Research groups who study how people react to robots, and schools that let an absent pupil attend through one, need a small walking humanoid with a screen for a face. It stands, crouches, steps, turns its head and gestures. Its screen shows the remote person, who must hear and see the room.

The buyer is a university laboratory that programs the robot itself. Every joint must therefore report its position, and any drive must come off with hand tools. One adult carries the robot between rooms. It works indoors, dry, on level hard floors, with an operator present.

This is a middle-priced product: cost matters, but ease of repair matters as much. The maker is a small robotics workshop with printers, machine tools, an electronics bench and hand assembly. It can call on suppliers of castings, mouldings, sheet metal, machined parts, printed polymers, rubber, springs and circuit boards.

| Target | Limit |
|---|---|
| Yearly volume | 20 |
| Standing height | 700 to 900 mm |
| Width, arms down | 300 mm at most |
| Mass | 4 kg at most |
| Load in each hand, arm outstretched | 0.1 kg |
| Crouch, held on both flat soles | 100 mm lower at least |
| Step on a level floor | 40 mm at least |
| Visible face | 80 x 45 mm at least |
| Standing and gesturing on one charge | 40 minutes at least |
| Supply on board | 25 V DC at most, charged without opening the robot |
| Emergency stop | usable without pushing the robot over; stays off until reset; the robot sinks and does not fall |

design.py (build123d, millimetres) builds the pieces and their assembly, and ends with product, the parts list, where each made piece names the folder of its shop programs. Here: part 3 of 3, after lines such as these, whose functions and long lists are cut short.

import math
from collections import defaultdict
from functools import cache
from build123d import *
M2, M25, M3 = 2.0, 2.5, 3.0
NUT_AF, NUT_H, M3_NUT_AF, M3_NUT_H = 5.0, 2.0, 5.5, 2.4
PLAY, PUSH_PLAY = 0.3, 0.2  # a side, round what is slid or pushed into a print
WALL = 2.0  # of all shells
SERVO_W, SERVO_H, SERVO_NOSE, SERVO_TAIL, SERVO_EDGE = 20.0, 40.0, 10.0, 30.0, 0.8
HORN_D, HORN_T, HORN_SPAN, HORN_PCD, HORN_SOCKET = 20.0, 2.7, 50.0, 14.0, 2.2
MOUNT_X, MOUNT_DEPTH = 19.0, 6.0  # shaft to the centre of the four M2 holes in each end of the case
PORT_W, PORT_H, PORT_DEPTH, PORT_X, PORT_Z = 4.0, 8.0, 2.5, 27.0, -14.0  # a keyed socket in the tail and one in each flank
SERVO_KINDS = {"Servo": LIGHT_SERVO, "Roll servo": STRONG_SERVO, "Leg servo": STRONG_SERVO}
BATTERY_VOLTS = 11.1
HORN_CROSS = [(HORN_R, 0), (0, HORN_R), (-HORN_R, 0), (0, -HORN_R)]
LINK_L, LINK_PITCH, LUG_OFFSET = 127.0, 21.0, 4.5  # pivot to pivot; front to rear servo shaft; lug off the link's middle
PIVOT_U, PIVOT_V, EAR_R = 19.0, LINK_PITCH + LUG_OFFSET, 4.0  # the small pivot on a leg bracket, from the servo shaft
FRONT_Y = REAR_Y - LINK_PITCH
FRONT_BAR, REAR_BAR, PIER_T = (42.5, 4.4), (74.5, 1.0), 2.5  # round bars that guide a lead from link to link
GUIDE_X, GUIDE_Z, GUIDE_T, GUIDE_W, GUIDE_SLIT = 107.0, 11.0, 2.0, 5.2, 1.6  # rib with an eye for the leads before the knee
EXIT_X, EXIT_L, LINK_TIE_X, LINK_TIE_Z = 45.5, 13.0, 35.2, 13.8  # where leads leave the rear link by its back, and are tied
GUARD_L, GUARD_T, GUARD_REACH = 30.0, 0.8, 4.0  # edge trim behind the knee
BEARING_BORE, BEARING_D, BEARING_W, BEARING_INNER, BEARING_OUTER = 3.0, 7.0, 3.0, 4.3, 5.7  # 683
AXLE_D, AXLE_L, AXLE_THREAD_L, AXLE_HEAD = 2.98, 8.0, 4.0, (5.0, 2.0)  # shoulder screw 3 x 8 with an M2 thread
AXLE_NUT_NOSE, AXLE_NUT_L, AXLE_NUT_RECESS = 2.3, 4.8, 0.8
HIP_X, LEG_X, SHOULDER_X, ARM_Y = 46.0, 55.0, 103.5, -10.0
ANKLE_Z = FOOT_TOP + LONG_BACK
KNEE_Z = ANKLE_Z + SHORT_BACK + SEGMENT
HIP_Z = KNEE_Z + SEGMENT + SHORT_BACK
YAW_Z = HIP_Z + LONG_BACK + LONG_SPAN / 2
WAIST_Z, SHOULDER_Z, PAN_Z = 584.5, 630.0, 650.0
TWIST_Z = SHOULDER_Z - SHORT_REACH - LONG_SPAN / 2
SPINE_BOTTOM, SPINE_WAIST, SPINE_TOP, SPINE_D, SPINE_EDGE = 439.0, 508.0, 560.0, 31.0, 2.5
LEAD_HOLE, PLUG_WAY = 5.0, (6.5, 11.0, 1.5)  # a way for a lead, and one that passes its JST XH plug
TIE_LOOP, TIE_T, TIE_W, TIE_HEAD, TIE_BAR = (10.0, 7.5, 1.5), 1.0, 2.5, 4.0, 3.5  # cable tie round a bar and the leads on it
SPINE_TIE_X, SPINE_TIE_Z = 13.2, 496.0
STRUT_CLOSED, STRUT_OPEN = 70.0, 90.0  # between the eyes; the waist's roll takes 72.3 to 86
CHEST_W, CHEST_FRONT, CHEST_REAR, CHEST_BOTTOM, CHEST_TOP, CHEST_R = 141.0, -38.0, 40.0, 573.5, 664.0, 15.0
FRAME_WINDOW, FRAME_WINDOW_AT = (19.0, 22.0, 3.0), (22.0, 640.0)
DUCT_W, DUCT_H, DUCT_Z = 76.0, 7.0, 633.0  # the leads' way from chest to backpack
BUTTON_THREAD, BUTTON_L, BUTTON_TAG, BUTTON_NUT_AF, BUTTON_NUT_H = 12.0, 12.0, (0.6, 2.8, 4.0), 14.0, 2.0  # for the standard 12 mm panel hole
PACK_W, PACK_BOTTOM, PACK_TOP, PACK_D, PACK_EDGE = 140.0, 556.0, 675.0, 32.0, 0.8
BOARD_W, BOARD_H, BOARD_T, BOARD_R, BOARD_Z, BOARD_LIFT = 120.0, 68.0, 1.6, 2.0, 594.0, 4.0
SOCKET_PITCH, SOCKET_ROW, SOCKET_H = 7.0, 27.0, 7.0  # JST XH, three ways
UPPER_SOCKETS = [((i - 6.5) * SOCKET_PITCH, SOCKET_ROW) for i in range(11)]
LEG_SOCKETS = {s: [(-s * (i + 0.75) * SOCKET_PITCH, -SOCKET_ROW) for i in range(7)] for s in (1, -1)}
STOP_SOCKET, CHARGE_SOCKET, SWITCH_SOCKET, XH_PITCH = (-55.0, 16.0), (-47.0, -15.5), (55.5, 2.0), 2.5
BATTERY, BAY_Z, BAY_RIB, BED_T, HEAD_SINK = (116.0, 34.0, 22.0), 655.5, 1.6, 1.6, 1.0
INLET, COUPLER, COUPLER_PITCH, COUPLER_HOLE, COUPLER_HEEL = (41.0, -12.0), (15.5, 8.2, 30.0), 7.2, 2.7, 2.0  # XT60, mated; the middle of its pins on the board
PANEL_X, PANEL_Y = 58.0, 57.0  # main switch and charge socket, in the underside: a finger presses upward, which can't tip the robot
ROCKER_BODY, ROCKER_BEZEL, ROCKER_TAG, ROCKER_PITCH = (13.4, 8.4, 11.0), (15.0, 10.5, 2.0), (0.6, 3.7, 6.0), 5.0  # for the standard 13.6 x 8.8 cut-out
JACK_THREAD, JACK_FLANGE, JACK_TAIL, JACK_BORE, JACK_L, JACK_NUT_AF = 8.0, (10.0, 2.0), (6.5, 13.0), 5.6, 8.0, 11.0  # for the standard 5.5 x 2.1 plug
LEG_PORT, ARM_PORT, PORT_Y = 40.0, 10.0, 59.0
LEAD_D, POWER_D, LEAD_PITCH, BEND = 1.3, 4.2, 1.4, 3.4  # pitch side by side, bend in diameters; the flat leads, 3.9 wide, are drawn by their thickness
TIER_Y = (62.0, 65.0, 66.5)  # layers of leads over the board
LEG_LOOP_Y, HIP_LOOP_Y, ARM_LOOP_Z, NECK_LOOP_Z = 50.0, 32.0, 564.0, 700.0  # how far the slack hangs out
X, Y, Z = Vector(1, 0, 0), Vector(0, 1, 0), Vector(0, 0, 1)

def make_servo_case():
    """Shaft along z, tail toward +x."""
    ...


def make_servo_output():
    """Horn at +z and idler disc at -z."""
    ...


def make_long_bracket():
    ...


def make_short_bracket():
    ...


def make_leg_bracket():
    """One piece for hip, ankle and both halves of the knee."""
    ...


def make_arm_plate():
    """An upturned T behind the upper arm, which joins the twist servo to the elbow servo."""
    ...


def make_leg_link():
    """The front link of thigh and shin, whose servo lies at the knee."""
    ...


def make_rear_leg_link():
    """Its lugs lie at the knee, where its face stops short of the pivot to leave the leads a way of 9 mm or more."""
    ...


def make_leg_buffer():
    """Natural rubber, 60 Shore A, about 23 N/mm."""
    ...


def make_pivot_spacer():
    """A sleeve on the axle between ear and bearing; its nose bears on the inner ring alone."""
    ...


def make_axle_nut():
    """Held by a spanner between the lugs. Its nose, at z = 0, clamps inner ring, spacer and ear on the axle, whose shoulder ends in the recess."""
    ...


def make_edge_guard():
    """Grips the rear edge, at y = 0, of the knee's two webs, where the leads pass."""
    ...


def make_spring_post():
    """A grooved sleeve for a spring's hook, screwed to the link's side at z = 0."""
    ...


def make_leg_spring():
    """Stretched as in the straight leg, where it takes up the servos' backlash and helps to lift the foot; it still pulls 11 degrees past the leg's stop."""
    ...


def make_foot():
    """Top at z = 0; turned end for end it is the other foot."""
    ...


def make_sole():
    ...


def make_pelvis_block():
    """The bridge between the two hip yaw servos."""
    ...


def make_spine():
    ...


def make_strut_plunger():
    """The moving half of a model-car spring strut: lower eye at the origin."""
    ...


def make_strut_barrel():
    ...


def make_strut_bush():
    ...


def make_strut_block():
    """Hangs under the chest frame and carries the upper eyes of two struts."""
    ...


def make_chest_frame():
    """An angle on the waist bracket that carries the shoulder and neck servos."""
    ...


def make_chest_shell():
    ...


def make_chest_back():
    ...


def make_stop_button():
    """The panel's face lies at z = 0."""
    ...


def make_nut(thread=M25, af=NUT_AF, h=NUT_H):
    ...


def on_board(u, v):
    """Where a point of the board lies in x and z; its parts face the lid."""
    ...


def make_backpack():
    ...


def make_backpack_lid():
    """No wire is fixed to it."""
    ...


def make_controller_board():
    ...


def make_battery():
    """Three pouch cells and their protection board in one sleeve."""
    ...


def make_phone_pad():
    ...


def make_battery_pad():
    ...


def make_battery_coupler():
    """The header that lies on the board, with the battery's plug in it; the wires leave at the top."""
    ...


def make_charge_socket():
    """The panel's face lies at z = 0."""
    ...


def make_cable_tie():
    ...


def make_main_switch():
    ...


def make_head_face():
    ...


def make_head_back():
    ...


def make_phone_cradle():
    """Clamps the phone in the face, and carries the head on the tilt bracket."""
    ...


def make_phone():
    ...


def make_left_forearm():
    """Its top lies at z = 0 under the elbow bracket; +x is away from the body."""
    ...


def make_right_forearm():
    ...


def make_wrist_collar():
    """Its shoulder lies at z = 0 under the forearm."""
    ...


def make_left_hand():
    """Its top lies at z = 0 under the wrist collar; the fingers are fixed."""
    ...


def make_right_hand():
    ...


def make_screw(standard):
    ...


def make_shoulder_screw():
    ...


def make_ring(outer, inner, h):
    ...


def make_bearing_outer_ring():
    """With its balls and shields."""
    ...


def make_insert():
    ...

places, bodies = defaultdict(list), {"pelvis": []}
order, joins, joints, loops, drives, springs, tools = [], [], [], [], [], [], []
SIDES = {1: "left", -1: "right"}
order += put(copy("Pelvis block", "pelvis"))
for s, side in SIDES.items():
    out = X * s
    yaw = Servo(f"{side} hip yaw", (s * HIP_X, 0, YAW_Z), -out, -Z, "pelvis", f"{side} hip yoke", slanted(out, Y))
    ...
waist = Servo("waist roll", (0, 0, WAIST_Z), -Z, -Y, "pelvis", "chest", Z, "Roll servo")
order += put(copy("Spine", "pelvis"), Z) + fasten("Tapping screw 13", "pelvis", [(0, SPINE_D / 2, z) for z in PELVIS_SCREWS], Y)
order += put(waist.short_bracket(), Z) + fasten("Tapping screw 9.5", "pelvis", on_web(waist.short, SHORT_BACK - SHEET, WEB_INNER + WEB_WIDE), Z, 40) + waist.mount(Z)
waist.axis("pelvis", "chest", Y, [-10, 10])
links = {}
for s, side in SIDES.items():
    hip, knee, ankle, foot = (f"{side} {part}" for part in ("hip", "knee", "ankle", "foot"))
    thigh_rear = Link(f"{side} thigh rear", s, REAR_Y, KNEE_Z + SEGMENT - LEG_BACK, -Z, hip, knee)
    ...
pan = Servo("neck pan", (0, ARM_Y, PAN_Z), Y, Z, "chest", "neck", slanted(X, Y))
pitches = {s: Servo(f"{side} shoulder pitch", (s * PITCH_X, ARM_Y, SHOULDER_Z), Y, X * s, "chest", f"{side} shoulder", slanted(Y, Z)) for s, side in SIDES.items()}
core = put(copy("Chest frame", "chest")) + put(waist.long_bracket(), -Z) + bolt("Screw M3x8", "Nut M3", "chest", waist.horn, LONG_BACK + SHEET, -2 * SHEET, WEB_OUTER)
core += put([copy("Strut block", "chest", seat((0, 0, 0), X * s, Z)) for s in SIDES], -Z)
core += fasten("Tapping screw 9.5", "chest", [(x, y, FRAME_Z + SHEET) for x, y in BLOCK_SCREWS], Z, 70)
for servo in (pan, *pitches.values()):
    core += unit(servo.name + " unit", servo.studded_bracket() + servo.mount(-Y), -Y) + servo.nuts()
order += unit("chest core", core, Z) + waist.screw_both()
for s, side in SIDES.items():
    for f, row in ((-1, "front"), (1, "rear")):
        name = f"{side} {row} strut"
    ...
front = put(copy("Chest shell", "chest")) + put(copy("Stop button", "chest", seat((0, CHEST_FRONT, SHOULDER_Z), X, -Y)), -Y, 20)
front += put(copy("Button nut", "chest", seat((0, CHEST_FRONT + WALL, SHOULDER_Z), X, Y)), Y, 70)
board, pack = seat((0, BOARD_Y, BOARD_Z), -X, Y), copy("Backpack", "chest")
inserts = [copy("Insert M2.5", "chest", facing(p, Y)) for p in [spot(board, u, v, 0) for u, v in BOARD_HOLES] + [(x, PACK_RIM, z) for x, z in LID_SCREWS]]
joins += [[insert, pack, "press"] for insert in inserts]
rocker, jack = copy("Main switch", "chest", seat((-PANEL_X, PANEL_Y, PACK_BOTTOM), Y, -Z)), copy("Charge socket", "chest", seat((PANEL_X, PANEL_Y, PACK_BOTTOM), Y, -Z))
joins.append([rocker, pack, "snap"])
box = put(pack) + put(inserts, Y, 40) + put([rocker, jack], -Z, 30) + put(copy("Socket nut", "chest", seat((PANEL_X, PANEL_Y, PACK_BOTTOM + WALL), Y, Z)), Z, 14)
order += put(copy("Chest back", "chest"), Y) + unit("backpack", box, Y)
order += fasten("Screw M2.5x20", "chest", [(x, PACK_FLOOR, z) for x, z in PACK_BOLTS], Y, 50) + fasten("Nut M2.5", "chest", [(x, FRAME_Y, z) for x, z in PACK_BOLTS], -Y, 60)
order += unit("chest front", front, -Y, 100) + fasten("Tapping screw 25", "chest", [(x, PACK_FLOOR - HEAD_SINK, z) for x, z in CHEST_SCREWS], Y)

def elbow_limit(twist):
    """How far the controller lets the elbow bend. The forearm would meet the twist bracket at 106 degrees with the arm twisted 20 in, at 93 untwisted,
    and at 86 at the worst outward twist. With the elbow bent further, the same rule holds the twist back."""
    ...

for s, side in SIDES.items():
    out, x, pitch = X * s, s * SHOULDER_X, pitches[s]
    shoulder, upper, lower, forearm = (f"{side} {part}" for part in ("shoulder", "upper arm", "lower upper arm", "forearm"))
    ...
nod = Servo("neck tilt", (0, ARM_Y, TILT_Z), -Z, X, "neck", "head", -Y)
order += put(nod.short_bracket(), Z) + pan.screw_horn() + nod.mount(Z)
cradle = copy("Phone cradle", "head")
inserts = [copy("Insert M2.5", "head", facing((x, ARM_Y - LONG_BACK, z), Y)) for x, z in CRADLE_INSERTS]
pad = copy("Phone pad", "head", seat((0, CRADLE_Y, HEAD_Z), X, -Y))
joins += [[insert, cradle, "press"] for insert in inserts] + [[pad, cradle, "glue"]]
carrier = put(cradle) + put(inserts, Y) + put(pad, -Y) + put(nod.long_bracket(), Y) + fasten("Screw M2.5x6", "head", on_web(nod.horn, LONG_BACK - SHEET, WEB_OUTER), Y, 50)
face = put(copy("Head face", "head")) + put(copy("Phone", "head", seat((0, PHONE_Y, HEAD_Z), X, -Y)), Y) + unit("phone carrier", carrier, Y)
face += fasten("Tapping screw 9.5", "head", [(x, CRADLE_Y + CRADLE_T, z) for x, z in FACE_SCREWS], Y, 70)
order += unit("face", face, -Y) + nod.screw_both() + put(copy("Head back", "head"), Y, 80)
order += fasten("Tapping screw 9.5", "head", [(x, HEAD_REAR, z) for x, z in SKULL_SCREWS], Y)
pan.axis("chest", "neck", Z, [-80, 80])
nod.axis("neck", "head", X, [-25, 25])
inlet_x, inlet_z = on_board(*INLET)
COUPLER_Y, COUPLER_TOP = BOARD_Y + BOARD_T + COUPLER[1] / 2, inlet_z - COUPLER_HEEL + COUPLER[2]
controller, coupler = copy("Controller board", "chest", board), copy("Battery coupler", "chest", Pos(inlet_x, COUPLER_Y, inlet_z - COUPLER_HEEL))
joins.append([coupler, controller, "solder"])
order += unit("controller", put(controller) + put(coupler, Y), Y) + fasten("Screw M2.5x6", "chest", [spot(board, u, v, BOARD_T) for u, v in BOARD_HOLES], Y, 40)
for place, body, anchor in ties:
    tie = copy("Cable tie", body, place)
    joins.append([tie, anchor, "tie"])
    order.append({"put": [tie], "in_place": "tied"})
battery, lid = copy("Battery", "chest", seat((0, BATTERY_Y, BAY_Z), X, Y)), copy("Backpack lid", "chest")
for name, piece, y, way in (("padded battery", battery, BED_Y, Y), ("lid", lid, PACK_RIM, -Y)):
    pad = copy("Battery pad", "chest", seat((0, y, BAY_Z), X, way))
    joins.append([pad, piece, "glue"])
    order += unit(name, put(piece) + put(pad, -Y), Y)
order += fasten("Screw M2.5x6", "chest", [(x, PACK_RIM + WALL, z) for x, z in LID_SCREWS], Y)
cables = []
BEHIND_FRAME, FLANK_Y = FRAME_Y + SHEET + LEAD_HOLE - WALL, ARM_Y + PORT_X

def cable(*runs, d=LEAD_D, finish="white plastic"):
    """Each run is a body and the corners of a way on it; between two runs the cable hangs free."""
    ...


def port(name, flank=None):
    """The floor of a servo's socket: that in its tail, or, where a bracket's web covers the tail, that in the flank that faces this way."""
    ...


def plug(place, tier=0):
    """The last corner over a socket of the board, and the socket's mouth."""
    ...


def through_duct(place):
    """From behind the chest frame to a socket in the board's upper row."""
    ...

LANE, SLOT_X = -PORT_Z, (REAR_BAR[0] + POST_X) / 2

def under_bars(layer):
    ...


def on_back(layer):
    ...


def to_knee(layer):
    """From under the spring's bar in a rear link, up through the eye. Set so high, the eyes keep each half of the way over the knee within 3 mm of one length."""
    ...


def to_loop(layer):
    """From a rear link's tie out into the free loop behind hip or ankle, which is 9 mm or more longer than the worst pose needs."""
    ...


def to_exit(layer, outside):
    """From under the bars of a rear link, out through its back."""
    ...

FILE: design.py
def leg_leads(s):
    """Up the rear links and over the knee's edge guard, then through a loop behind the hip and a tie on the spine into the backpack.

    Only a front servo's lead passes from link to link. It runs from the front link's bar to the slot between the rear link's two, which lie as the
    parallelogram's own pivots do: it swings like a third link, and its length changes by 3.5 mm at most."""
    thigh_rear, thigh_front, shin_front, shin_rear = links[s]
    yoke, hip, knee, ankle, yaw, roll, tilt = (f"{SIDES[s]} {part}" for part in ("hip yoke", "hip", "knee", "ankle", "hip yaw", "hip roll", "ankle roll"))
    inner, outer, tie_y = -X * s, X * s, SPINE_D / 2 + (TIE_LOOP[1] - TIE_BAR) / 2
    socket, turn, tail = (SERVO_TAIL - PORT_DEPTH, 0, LANE), FRONT_BAR[0] + BEND * LEAD_D, s * (HIP_X + SERVO_TAIL + 7.5)
    round_bar = socket, (turn, 0, LANE), (turn, FRONT_BAR[1] + PLAY, LANE)

    def slot(layer):
        return [(SLOT_X, REAR_BAR[1], LANE), (SLOT_X, under_bars(layer), LANE)]

    def to_hip(side, layer, outside):
        x, y = s * LEG_X + side.X * GUIDE_Z, FRONT_Y + PIVOT_V + GUARD_T + (1.6 - layer) * LEAD_PITCH
        return [(knee, (x, y, KNEE_Z - 2), (x, y, KNEE_Z + 2)), thigh_rear.lane(side, *reversed(to_knee(layer)), *to_exit(layer, outside))]

    low, high = port(tilt), port(roll)
    ways = {
        tilt: [(ankle, low, (tail, low.Y, ANKLE_Z), (tail, HIP_LOOP_Y, ANKLE_Z), (s * (LEG_X + LANE), LEG_LOOP_Y - 6, ANKLE_Z + 12)),
               shin_rear.lane(outer, *reversed(to_exit(0, 0)), *to_knee(0)), *to_hip(outer, 0, 0)],
        "shin rear": [shin_rear.lane(inner, socket, (EXIT_X - 3, 0, LANE), (EXIT_X + 9, under_bars(0), LANE), (REAR_BAR[0], under_bars(0), LANE), *to_knee(0)), *to_hip(inner, 0, 3)],
        "shin front": [shin_front.lane(inner, *round_bar), shin_rear.lane(inner, *slot(1), *to_knee(1)), *to_hip(inner, 1, 2)],
        "thigh front": [thigh_front.lane(inner, *round_bar), thigh_rear.lane(inner, *slot(2), *to_exit(2, 1)[1:])],
        "thigh rear": [thigh_rear.lane(inner, socket, (EXIT_X - 2.5, 0, LANE), (EXIT_X - 2.5, on_back(0), LANE), *to_loop(0))],
        roll: [(hip, high, (tail, high.Y, HIP_Z), (tail, HIP_LOOP_Y, HIP_Z), (s * (LEG_X + LANE), HIP_LOOP_Y + 8, HIP_Z))],
    }
    for k, name in enumerate((*ways, yaw)):
        tie, gate, loop = s * (SPINE_TIE_X + (3 - k) * LEAD_PITCH), s * (LEG_PORT / 2 - (k + 1) * 2 * LEAD_PITCH), s * (LEG_X - k * LEAD_PITCH)
        if name == yaw:
            start = port(yaw, Y)
            leg, across_pelvis = [], [start, (start.X, 25, start.Z), (tie, 25, start.Z + 8)]
        else:
            z = YAW_Z - 10 + k * LEAD_PITCH
            leg, across_pelvis = [*ways[name], (yoke, (loop, LEG_LOOP_Y, HIP_Z + 10), (loop, LEG_LOOP_Y, HIP_Z + 26))], [(s * 30, 26, z), (tie, 26, z), (tie, 26, SPINE_TIE_Z - 20)]
        up_spine = [(tie, tie_y, SPINE_TIE_Z - 6), (tie, tie_y, SPINE_TIE_Z + 7), (tie, tie_y + 6, SPINE_TIE_Z + 10)]
        cable(*leg, ("pelvis", *across_pelvis, *up_spine),
              ("chest", (gate, TIER_Y[0], PACK_BOTTOM - 3), (gate, TIER_Y[0], PACK_BOTTOM + 6), *plug(LEG_SOCKETS[s][-1 - k])))


def arm_leads(s):
    """Up the inner side of the arm, then through a loop beside the backpack and a tie within it; the pitch servo's lead stays in the chest."""
    side, row, tie_z = SIDES[s], UPPER_SOCKETS[::s], SHOULDER_Z - 16
    for k, joint in enumerate(("elbow", "arm twist", "shoulder roll")):
        x, loop, z = s * (SHOULDER_X - SERVO_W / 2 - 2 - k * LEAD_PITCH), s * (PACK_W / 2 + 1 + k * LEAD_PITCH), SHOULDER_Z + (k - 1) * LEAD_PITCH
        start = port(f"{side} {joint}", -X * s if k else Z)
        first = [start, (x, start.Y, start.Z)] if k else [start, start + Z * 8, (x, FLANK_Y + 4, TWIST_Z - 20)]
        tie = [(x, 4, tie_z), (x, 22, tie_z)]
        if joint == "shoulder roll":
            arm = [(f"{side} upper arm", *first, *tie)]
        else:
            arm = [(f"{side} lower upper arm", *first, (x, FLANK_Y, TWIST_Z + 4)), (f"{side} upper arm", (x, -1, tie_z - 10), (x, -1, tie_z), tie[1])]
        over, mouth = plug(row[k], 1)
        cable(*arm, ("chest", (loop, CHEST_REAR - 2, tie_z), (loop, CHEST_REAR + 6, tie_z), (loop, CHEST_REAR + 6, ARM_LOOP_Z), (loop, TIER_Y[1], ARM_LOOP_Z), (loop, TIER_Y[1], z),
                     (over[0] + s * 9, TIER_Y[1], z), over, mouth))
    start, window, z = port(f"{side} shoulder pitch", Z), s * (FRAME_WINDOW_AT[0] + LEAD_HOLE / 2), SHOULDER_Z + 15
    cable(("chest", start, (start.X, FLANK_Y, z), (window, FLANK_Y, z), (window, BEHIND_FRAME, z), *through_duct(row[3])))

def trunk_leads():
    """Neck, waist and stop button."""
    start = port("neck pan", X)
    cable(("chest", start, (on_board(*UPPER_SOCKETS[4])[0], FLANK_Y, start.Z), *through_duct(UPPER_SOCKETS[4])))
    down = [(0, BEHIND_FRAME - 8, NECK_LOOP_Z), (0, BEHIND_FRAME, NECK_LOOP_Z), (0, BEHIND_FRAME, DUCT_Z + 16)]
    start = port("neck tilt", Y)
    cable(("neck", start, (start.X, 5, start.Z), (start.X, 5, start.Z + 7)), ("chest", *down, *through_duct(UPPER_SOCKETS[5])))
    start = port("waist roll", -X)
    cable(("pelvis", start, (-15, start.Y, start.Z), (-15, 26, start.Z), (-12, 32, start.Z - 5)),
          ("chest", (0, TIER_Y[0], PACK_BOTTOM - 3), (0, TIER_Y[0], BOARD_Z + 12), *plug(UPPER_SOCKETS[6])))
    for s in SIDES:  # the button's leads have a loop, so that the chest shell can be drawn off
        tag, lane = Vector(s * BUTTON_THREAD / 4, CHEST_FRONT + BUTTON_L + BUTTON_TAG[2] / 2, SHOULDER_Z - BUTTON_TAG[1] / 2), s * 2 * SOCKET_PITCH
        y, low = CHEST_FRONT + WALL + LEAD_HOLE, SHOULDER_Z - 38
        over, mouth = plug((STOP_SOCKET[0], STOP_SOCKET[1] + s * XH_PITCH / 2), 2)
        loop = tag, tag - Z * 6, (tag.X, y, tag.Z - 12), (tag.X, y, low), (lane, y, low), (lane, y, DUCT_Z)
        cable(("chest", *loop, (lane, TIER_Y[2], DUCT_Z), (lane + SOCKET_PITCH, TIER_Y[2], over[2]), over, mouth), finish="red plastic")


def power_wires():
    """Battery to its coupler, in an S that bows while the plug is drawn; main switch and charge socket to the board."""
    for s, colour in ((-1, "red"), (1, "black")):
        x, y, bay = inlet_x + s * COUPLER_PITCH / 2, COUPLER_Y + 10, BAY_Z - BATTERY[1] / 2
        cable(("chest", (x, y, bay), (x, y, bay - 2)), ("chest", (x, COUPLER_Y, COUPLER_TOP + 2), (x, COUPLER_Y, COUPLER_TOP)), d=POWER_D, finish=f"{colour} plastic")
        tags = Vector(-PANEL_X, PANEL_Y + s * ROCKER_PITCH / 2, PACK_BOTTOM + ROCKER_BODY[2] + ROCKER_TAG[2]), Vector(PANEL_X, PANEL_Y + s * WALL, PACK_BOTTOM + JACK_TAIL[1])
        for tag, (u, v), finish in zip(tags, (SWITCH_SOCKET, CHARGE_SOCKET), ("red plastic", f"{colour} plastic")):
            cable(("chest", tag, tag + Z * 4, *plug((u, v - s * XH_PITCH / 2), 2)), finish=finish)


for s in SIDES:
    leg_leads(s)
    arm_leads(s)
trunk_leads()
power_wires()


def copies(piece, shape):
    return [place * shape for place in places[piece]]


def made(piece, material, finish):
    return {piece: {"folder": piece.lower().replace(" ", "_"), "material": material, "finish": finish}}


def tapped(d, pitch, holes, z, depth):
    return [{"male": False, "d": d, "pitch": pitch, "from": [u, v, s * z], "to": [u, v, s * (z - depth)]} for u, v in holes for s in (1, -1)]


STRIDE, FOOT_LIFT, WALK_SINK, SQUAT_SINK = 50, 22, 20, 80
SWAY, PELVIS_TILT, WAIST_TILT, ARM_OUT, ARM_IN = 36, 8, 5, 70, 10


def legs(shift=0, tilt=0, sink=0, left=(0, 0), right=(0, 0)):
    """The legs' angles, with flat soles, when the pelvis is shifted and tilted to the left and sunk, and each foot is (ahead, lifted)."""
    link, skew, tilt, angles = math.hypot(LINK_L, LUG_OFFSET), math.atan2(LUG_OFFSET, LINK_L), math.radians(tilt), {}
    for (s, side), (ahead, lift) in zip(SIDES.items(), (left, right)):
        dx, dz = shift + s * HIP_X * (math.cos(tilt) - 1), HIP_Z - ANKLE_Z - sink - lift - s * HIP_X * math.sin(tilt)
        lean, height = math.atan2(dx, dz), math.hypot(dx, dz) - (HIP_Z - ANKLE_Z) + 2 * LINK_L
        bend, swing = skew + math.acos(math.hypot(height, ahead) / (2 * link)), math.atan2(ahead, height)
        angles |= {f"{side} hip roll": s * (tilt - lean), f"{side} ankle roll": s * lean}
        angles |= {f"{side} {part}{servo}": bend + way * swing for part, way in (("thigh", 1), ("shin", -1)) for servo in ("", " second servo")}
    return {joint: round(math.degrees(angle), 1) for joint, angle in angles.items()}


def weight_on(s, **feet):
    """Pelvis, chest and one arm lean out over the foot on side s: the weight stands 25 mm within the sole, and the hip roll holds 1.35 N m."""
    return legs(s * SWAY, s * PELVIS_TILT, WALK_SINK, **feet) | {"waist roll": s * WAIST_TILT, f"{SIDES[s]} shoulder roll": ARM_OUT, f"{SIDES[-s]} shoulder roll": ARM_IN}


def both(joint, angle):
    return {f"{side} {joint}": angle for side in SIDES.values()}


if __name__ == "__main__":
    assembly = Compound(children=[
        *copies("Servo case", make_servo_case()),  # Servo case
        *copies("Servo output", make_servo_output()),  # Servo output
        *copies("Roll servo case", make_servo_case()),  # Roll servo case
        *copies("Roll servo output", make_servo_output()),  # Roll servo output
        *copies("Leg servo case", make_servo_case()),  # Leg servo case
        *copies("Leg servo output", make_servo_output()),  # Leg servo output
        *copies("Long bracket", make_long_bracket()),  # Long bracket
        *copies("Short bracket", make_short_bracket()),  # Short bracket
        *copies("Leg bracket", make_leg_bracket()),  # Leg bracket
        *copies("Arm plate", make_arm_plate()),  # Arm plate
        *copies("Leg link", make_leg_link()),  # Leg link
        *copies("Rear leg link", make_rear_leg_link()),  # Rear leg link
        *copies("Leg buffer", make_leg_buffer()),  # Leg buffer
        *copies("Bearing outer ring", make_bearing_outer_ring()),  # Bearing outer ring
        *copies("Bearing inner ring", make_ring(BEARING_INNER, BEARING_BORE, BEARING_W)),  # Bearing inner ring
        *copies("Pivot spacer", make_pivot_spacer()),  # Pivot spacer
        *copies("Axle nut", make_axle_nut()),  # Axle nut
        *copies("Edge guard", make_edge_guard()),  # Edge guard
        *copies("Spring post", make_spring_post()),  # Spring post
        *copies("Leg spring", make_leg_spring()),  # Leg spring
        *copies("Foot", make_foot()),  # Foot
        *copies("Sole", make_sole()),  # Sole
        *copies("Pelvis block", make_pelvis_block()),  # Pelvis block
        *copies("Spine", make_spine()),  # Spine
        *copies("Strut plunger", make_strut_plunger()),  # Strut plunger
        *copies("Strut barrel", make_strut_barrel()),  # Strut barrel
        *copies("Strut bush", make_strut_bush()),  # Strut bush
        *copies("Strut block", make_strut_block()),  # Strut block
        *copies("Chest frame", make_chest_frame()),  # Chest frame
        *copies("Chest shell", make_chest_shell()),  # Chest shell
        *copies("Chest back", make_chest_back()),  # Chest back
        *copies("Stop button", make_stop_button()),  # Stop button
        *copies("Button nut", make_nut(BUTTON_THREAD, BUTTON_NUT_AF, BUTTON_NUT_H)),  # Button nut
        *copies("Backpack", make_backpack()),  # Backpack
        *copies("Backpack lid", make_backpack_lid()),  # Backpack lid
        *copies("Controller board", make_controller_board()),  # Controller board
        *copies("Battery", make_battery()),  # Battery
        *copies("Battery pad", make_battery_pad()),  # Battery pad
        *copies("Battery coupler", make_battery_coupler()),  # Battery coupler
        *copies("Charge socket", make_charge_socket()),  # Charge socket
        *copies("Socket nut", make_nut(JACK_THREAD, JACK_NUT_AF)),  # Socket nut
        *copies("Cable tie", make_cable_tie()),  # Cable tie
        *copies("Main switch", make_main_switch()),  # Main switch
        *copies("Left forearm", make_left_forearm()),  # Left forearm
        *copies("Right forearm", make_right_forearm()),  # Right forearm
        *copies("Wrist collar", make_wrist_collar()),  # Wrist collar
        *copies("Left hand", make_left_hand()),  # Left hand
        *copies("Right hand", make_right_hand()),  # Right hand
        *copies("Head face", make_head_face()),  # Head face
        *copies("Head back", make_head_back()),  # Head back
        *copies("Phone cradle", make_phone_cradle()),  # Phone cradle
        *copies("Phone", make_phone()),  # Phone
        *copies("Phone pad", make_phone_pad()),  # Phone pad
        *copies("Insert M2.5", make_insert()),  # Insert M2.5
        *copies("Nut M2.5", make_nut()),  # Nut M2.5
        *copies("Nut M3", make_nut(M3, M3_NUT_AF, M3_NUT_H)),  # Nut M3
        *copies("Case screw M2x6", make_screw("ISO7045 M2x6")),  # Case screw M2x6
        *copies("Screw M2.5x6", make_screw("ISO7380 M2.5x6")),  # Screw M2.5x6
        *copies("Screw M2.5x10", make_screw("ISO7380 M2.5x10")),  # Screw M2.5x10
        *copies("Screw M2.5x20", make_screw("ISO7380 M2.5x20")),  # Screw M2.5x20
        *copies("Screw M3x4", make_screw("ISO7380 M3x4")),  # Screw M3x4
        *copies("Screw M3x5", make_screw("ISO7380 M3x5")),  # Screw M3x5
        *copies("Screw M3x8", make_screw("ISO7380 M3x8")),  # Screw M3x8
        *copies("Shoulder screw 3x8", make_shoulder_screw()),  # Shoulder screw 3x8
        *copies("Tapping screw 9.5", make_screw("TAPPING 2.9x9.5")),  # Tapping screw 9.5
        *copies("Tapping screw 13", make_screw("TAPPING 2.9x13")),  # Tapping screw 13
        *copies("Tapping screw 25", make_screw("TAPPING 2.9x25")),  # Tapping screw 25
    ])

    SERVOS = {kind: f"double-shaft metal-gear serial-bus servo 40 x 20 x 40, 9 to 12.6 V, stall {torque} N m and {amps:g} A at {BATTERY_VOLTS} V, 240 deg, "
                    "reports angle, load and temperature, with three sockets, horn and idler disc" for kind, (torque, amps, _) in SERVO_KINDS.items()}
    STRUT = f"model-car spring strut, {STRUT_OPEN:g} mm between eyes extended and {STRUT_CLOSED:g} closed, spring 0.3 N/mm"
    pieces = {
        **{f"{kind} case": {"bought": name, "material": "PA6-GF30", "finish": "white plastic", "grams": SERVO_KINDS[kind][2],
                            "threads": tapped(M2, 0.4, [(MOUNT_X + u, v) for u, v in HORN_CROSS], SERVO_H / 2, MOUNT_DEPTH)} for kind, name in SERVOS.items()},
        **{f"{kind} output": {"bought": name, "material": "aluminium 6061-T6", "finish": "aluminium", "grams": 5,
                              "threads": tapped(M3, 0.5, HORN_CROSS, HORN_SPAN / 2, HORN_T)} for kind, name in SERVOS.items()},
        "Strut plunger": {"bought": STRUT, "material": "acetal (POM)", "finish": "white plastic", "grams": 6},
        "Strut barrel": {"bought": STRUT, "material": "acetal (POM)", "finish": "white plastic", "grams": 12},
        "Bearing outer ring": {"bought": "BEARING 683"},
        "Bearing inner ring": {"bought": "BEARING 683"},
        "Shoulder screw 3x8": {"bought": "shoulder screw 3 x 8 with M2 thread, ground shoulder", "material": "stainless steel 303", "finish": "stainless steel",
                               "threads": [{"male": True, "d": M2, "pitch": 0.4, "from": [0, 0, -AXLE_L], "to": [0, 0, -AXLE_L - AXLE_THREAD_L]}]},
        "Edge guard": {"bought": "self-adhesive U edge trim for 3 mm sheet, 30 long", "material": "PVC", "finish": "white plastic"},
        "Phone": {"bought": "Android phone 4.2 in, with its own cell, microphone, speaker and Bluetooth, and its front camera 6.5 to 8.5 mm from the power key's end, at most 19 mm off the middle line", "material": "glass", "finish": "#000c6e plastic", "grams": 115},
        "Battery": {"bought": f"LiPo battery 3S {BATTERY_VOLTS} V 2000 mAh 40C, with 60 A protection and balancing board and its thermistor in the sleeve", "finish": "blue plastic", "grams": 185},
        "Battery coupler": {"bought": "XT60PW board header with the XT60 plug of the battery, 30 A, 60 A peak", "material": "PA6", "finish": "yellow plastic", "grams": 7},
        "Charge socket": {"bought": "DC panel socket 5.5 x 2.1, M8, 3 A", "finish": "black plastic", "grams": 3,
                          "threads": [{"male": True, "d": JACK_THREAD, "pitch": 1, "from": [0, 0, 0], "to": [0, 0, -JACK_L]}]},
        "Socket nut": {"bought": "panel nut M8x1", "material": "brass C360", "finish": "nickel", "grams": 1,
                       "threads": [{"male": False, "d": JACK_THREAD, "pitch": 1, "from": [0, 0, 0], "to": [0, 0, NUT_H]}]},
        "Cable tie": {"bought": "cable tie 2.5 x 100", "material": "PA6", "finish": "white plastic", "flexible": True},
        "Main switch": {"bought": "snap-in rocker switch 15 x 10.5, 3 A", "finish": "black plastic", "grams": 2},
        "Stop button": {"bought": "latching push button switch M12, opens when pressed in, light action 2 N, 1 A", "material": "PC", "finish": "white plastic", "grams": 6,
                        "threads": [{"male": True, "d": BUTTON_THREAD, "pitch": 0.75, "from": [0, 0, 0], "to": [0, 0, -BUTTON_L]}]},
        "Button nut": {"bought": "panel nut M12x0.75", "material": "brass C360", "finish": "nickel", "grams": 1,
                       "threads": [{"male": False, "d": BUTTON_THREAD, "pitch": 0.75, "from": [0, 0, 0], "to": [0, 0, BUTTON_NUT_H]}]},
        "Insert M2.5": {"bought": "INSERT M2.5x4"},
        "Nut M2.5": {"bought": "ISO4032 M2.5"},
        "Nut M3": {"bought": "ISO4032 M3"},
        "Case screw M2x6": {"bought": "ISO7045 M2x6"},
        **{f"Screw {size}": {"bought": f"ISO7380 {size}", "finish": "zinc steel"} for size in ("M2.5x6", "M2.5x10", "M2.5x20", "M3x4", "M3x5", "M3x8")},
        **{f"Tapping screw {n}": {"bought": f"TAPPING 2.9x{n}"} for n in (9.5, 13, 25)},
    }
    for names, material, finish in (
        (("Long bracket", "Short bracket", "Leg bracket", "Arm plate", "Chest frame"), "aluminium 5052-H32", "white paint"),
        (("Leg link", "Rear leg link", "Foot", "Pelvis block", "Strut block", "Backpack", "Backpack lid", "Phone cradle"), "PETG", "white plastic"),
        (("Spine", "Chest shell", "Chest back", "Head face", "Head back", "Left forearm", "Right forearm", "Wrist collar", "Left hand", "Right hand"), "PA12", "white plastic"),
        (("Pivot spacer", "Strut bush"), "aluminium 6061-T6", "aluminium"),
        (("Axle nut",), "brass C360", "brass"),
        (("Spring post",), "stainless steel 303", "stainless steel"),
        (("Leg spring",), "stainless steel 304", "stainless steel"),
        (("Sole",), "rubber", "light grey rubber"),
        (("Leg buffer",), "rubber NR", "black rubber"),
        (("Phone pad", "Battery pad"), "foam", "dark grey foam"),
        (("Controller board",), "FR4", "green"),
    ):
        for name in names:
            pieces |= made(name, material, finish)

    pieces["Axle nut"]["threads"] = [{"male": False, "d": M2, "pitch": 0.4, "from": [0, 0, AXLE_NUT_RECESS], "to": [0, 0, AXLE_NUT_L]}]

    product = {
        "name": "Halley V2 servo biped humanoid with a screen head",
        "yearly": 20,
        "pieces": pieces,
        "bodies": bodies,
        "joins": joins,
        "joints": joints,
        "loops": loops,
        "springs": springs,
        "drives": drives,
        "tools": tools,
        "balances": True,  # it stands by its servos, and steps by moving its weight over one sole first; the Nano senses its tilt, and upright it tips at 9 degrees fore and aft
        "cables": cables,
        "order": order,
        "show": [
            {"move": {**legs(sink=WALK_SINK), **both("shoulder roll", 20), **both("elbow", 45), "neck tilt": 15}, "seconds": 0.6},
            {"move": {**weight_on(-1), "neck pan": 20}, "seconds": 0.9},
            {"move": {**weight_on(-1, left=(STRIDE / 2, FOOT_LIFT)), "left hip yaw": 10, "left shoulder pitch": -15}, "seconds": 0.5},
            {"move": {**weight_on(-1, left=(STRIDE, 0)), "left hip yaw": 0}, "seconds": 0.5},
            {"move": {**weight_on(1, right=(-STRIDE, 0)), "neck pan": -20}, "seconds": 1.5},
            {"move": {**weight_on(1, right=(-STRIDE / 2, FOOT_LIFT)), "right hip yaw": 10, "left shoulder pitch": 0, "right shoulder pitch": -15}, "seconds": 0.5},
            {"move": {**weight_on(1), "right hip yaw": 0}, "seconds": 0.5},
            {"move": {**legs(22, -4, WALK_SINK), **both("shoulder roll", 25), "waist roll": 4, "right shoulder pitch": 100, "right elbow": 65, "right arm twist": -30, "neck tilt": -12}, "seconds": 1.0},
            {"move": {**legs(-22, 4, WALK_SINK), "waist roll": -4, "right arm twist": 45, "left arm twist": -25, "left elbow": elbow_limit(-25), "neck pan": 0}, "seconds": 0.7},
            {"move": {**legs(sink=SQUAT_SINK), "waist roll": 0, **both("shoulder pitch", 20), **both("arm twist", -25), "right elbow": elbow_limit(-25)}, "seconds": 0.8},
            {"move": {drive["joint"]: 0 for drive in drives}, "seconds": 1.0},
        ],
        "spec": {"size": [None, None, 790], "grams": 3300, "volts": BATTERY_VOLTS},
    }
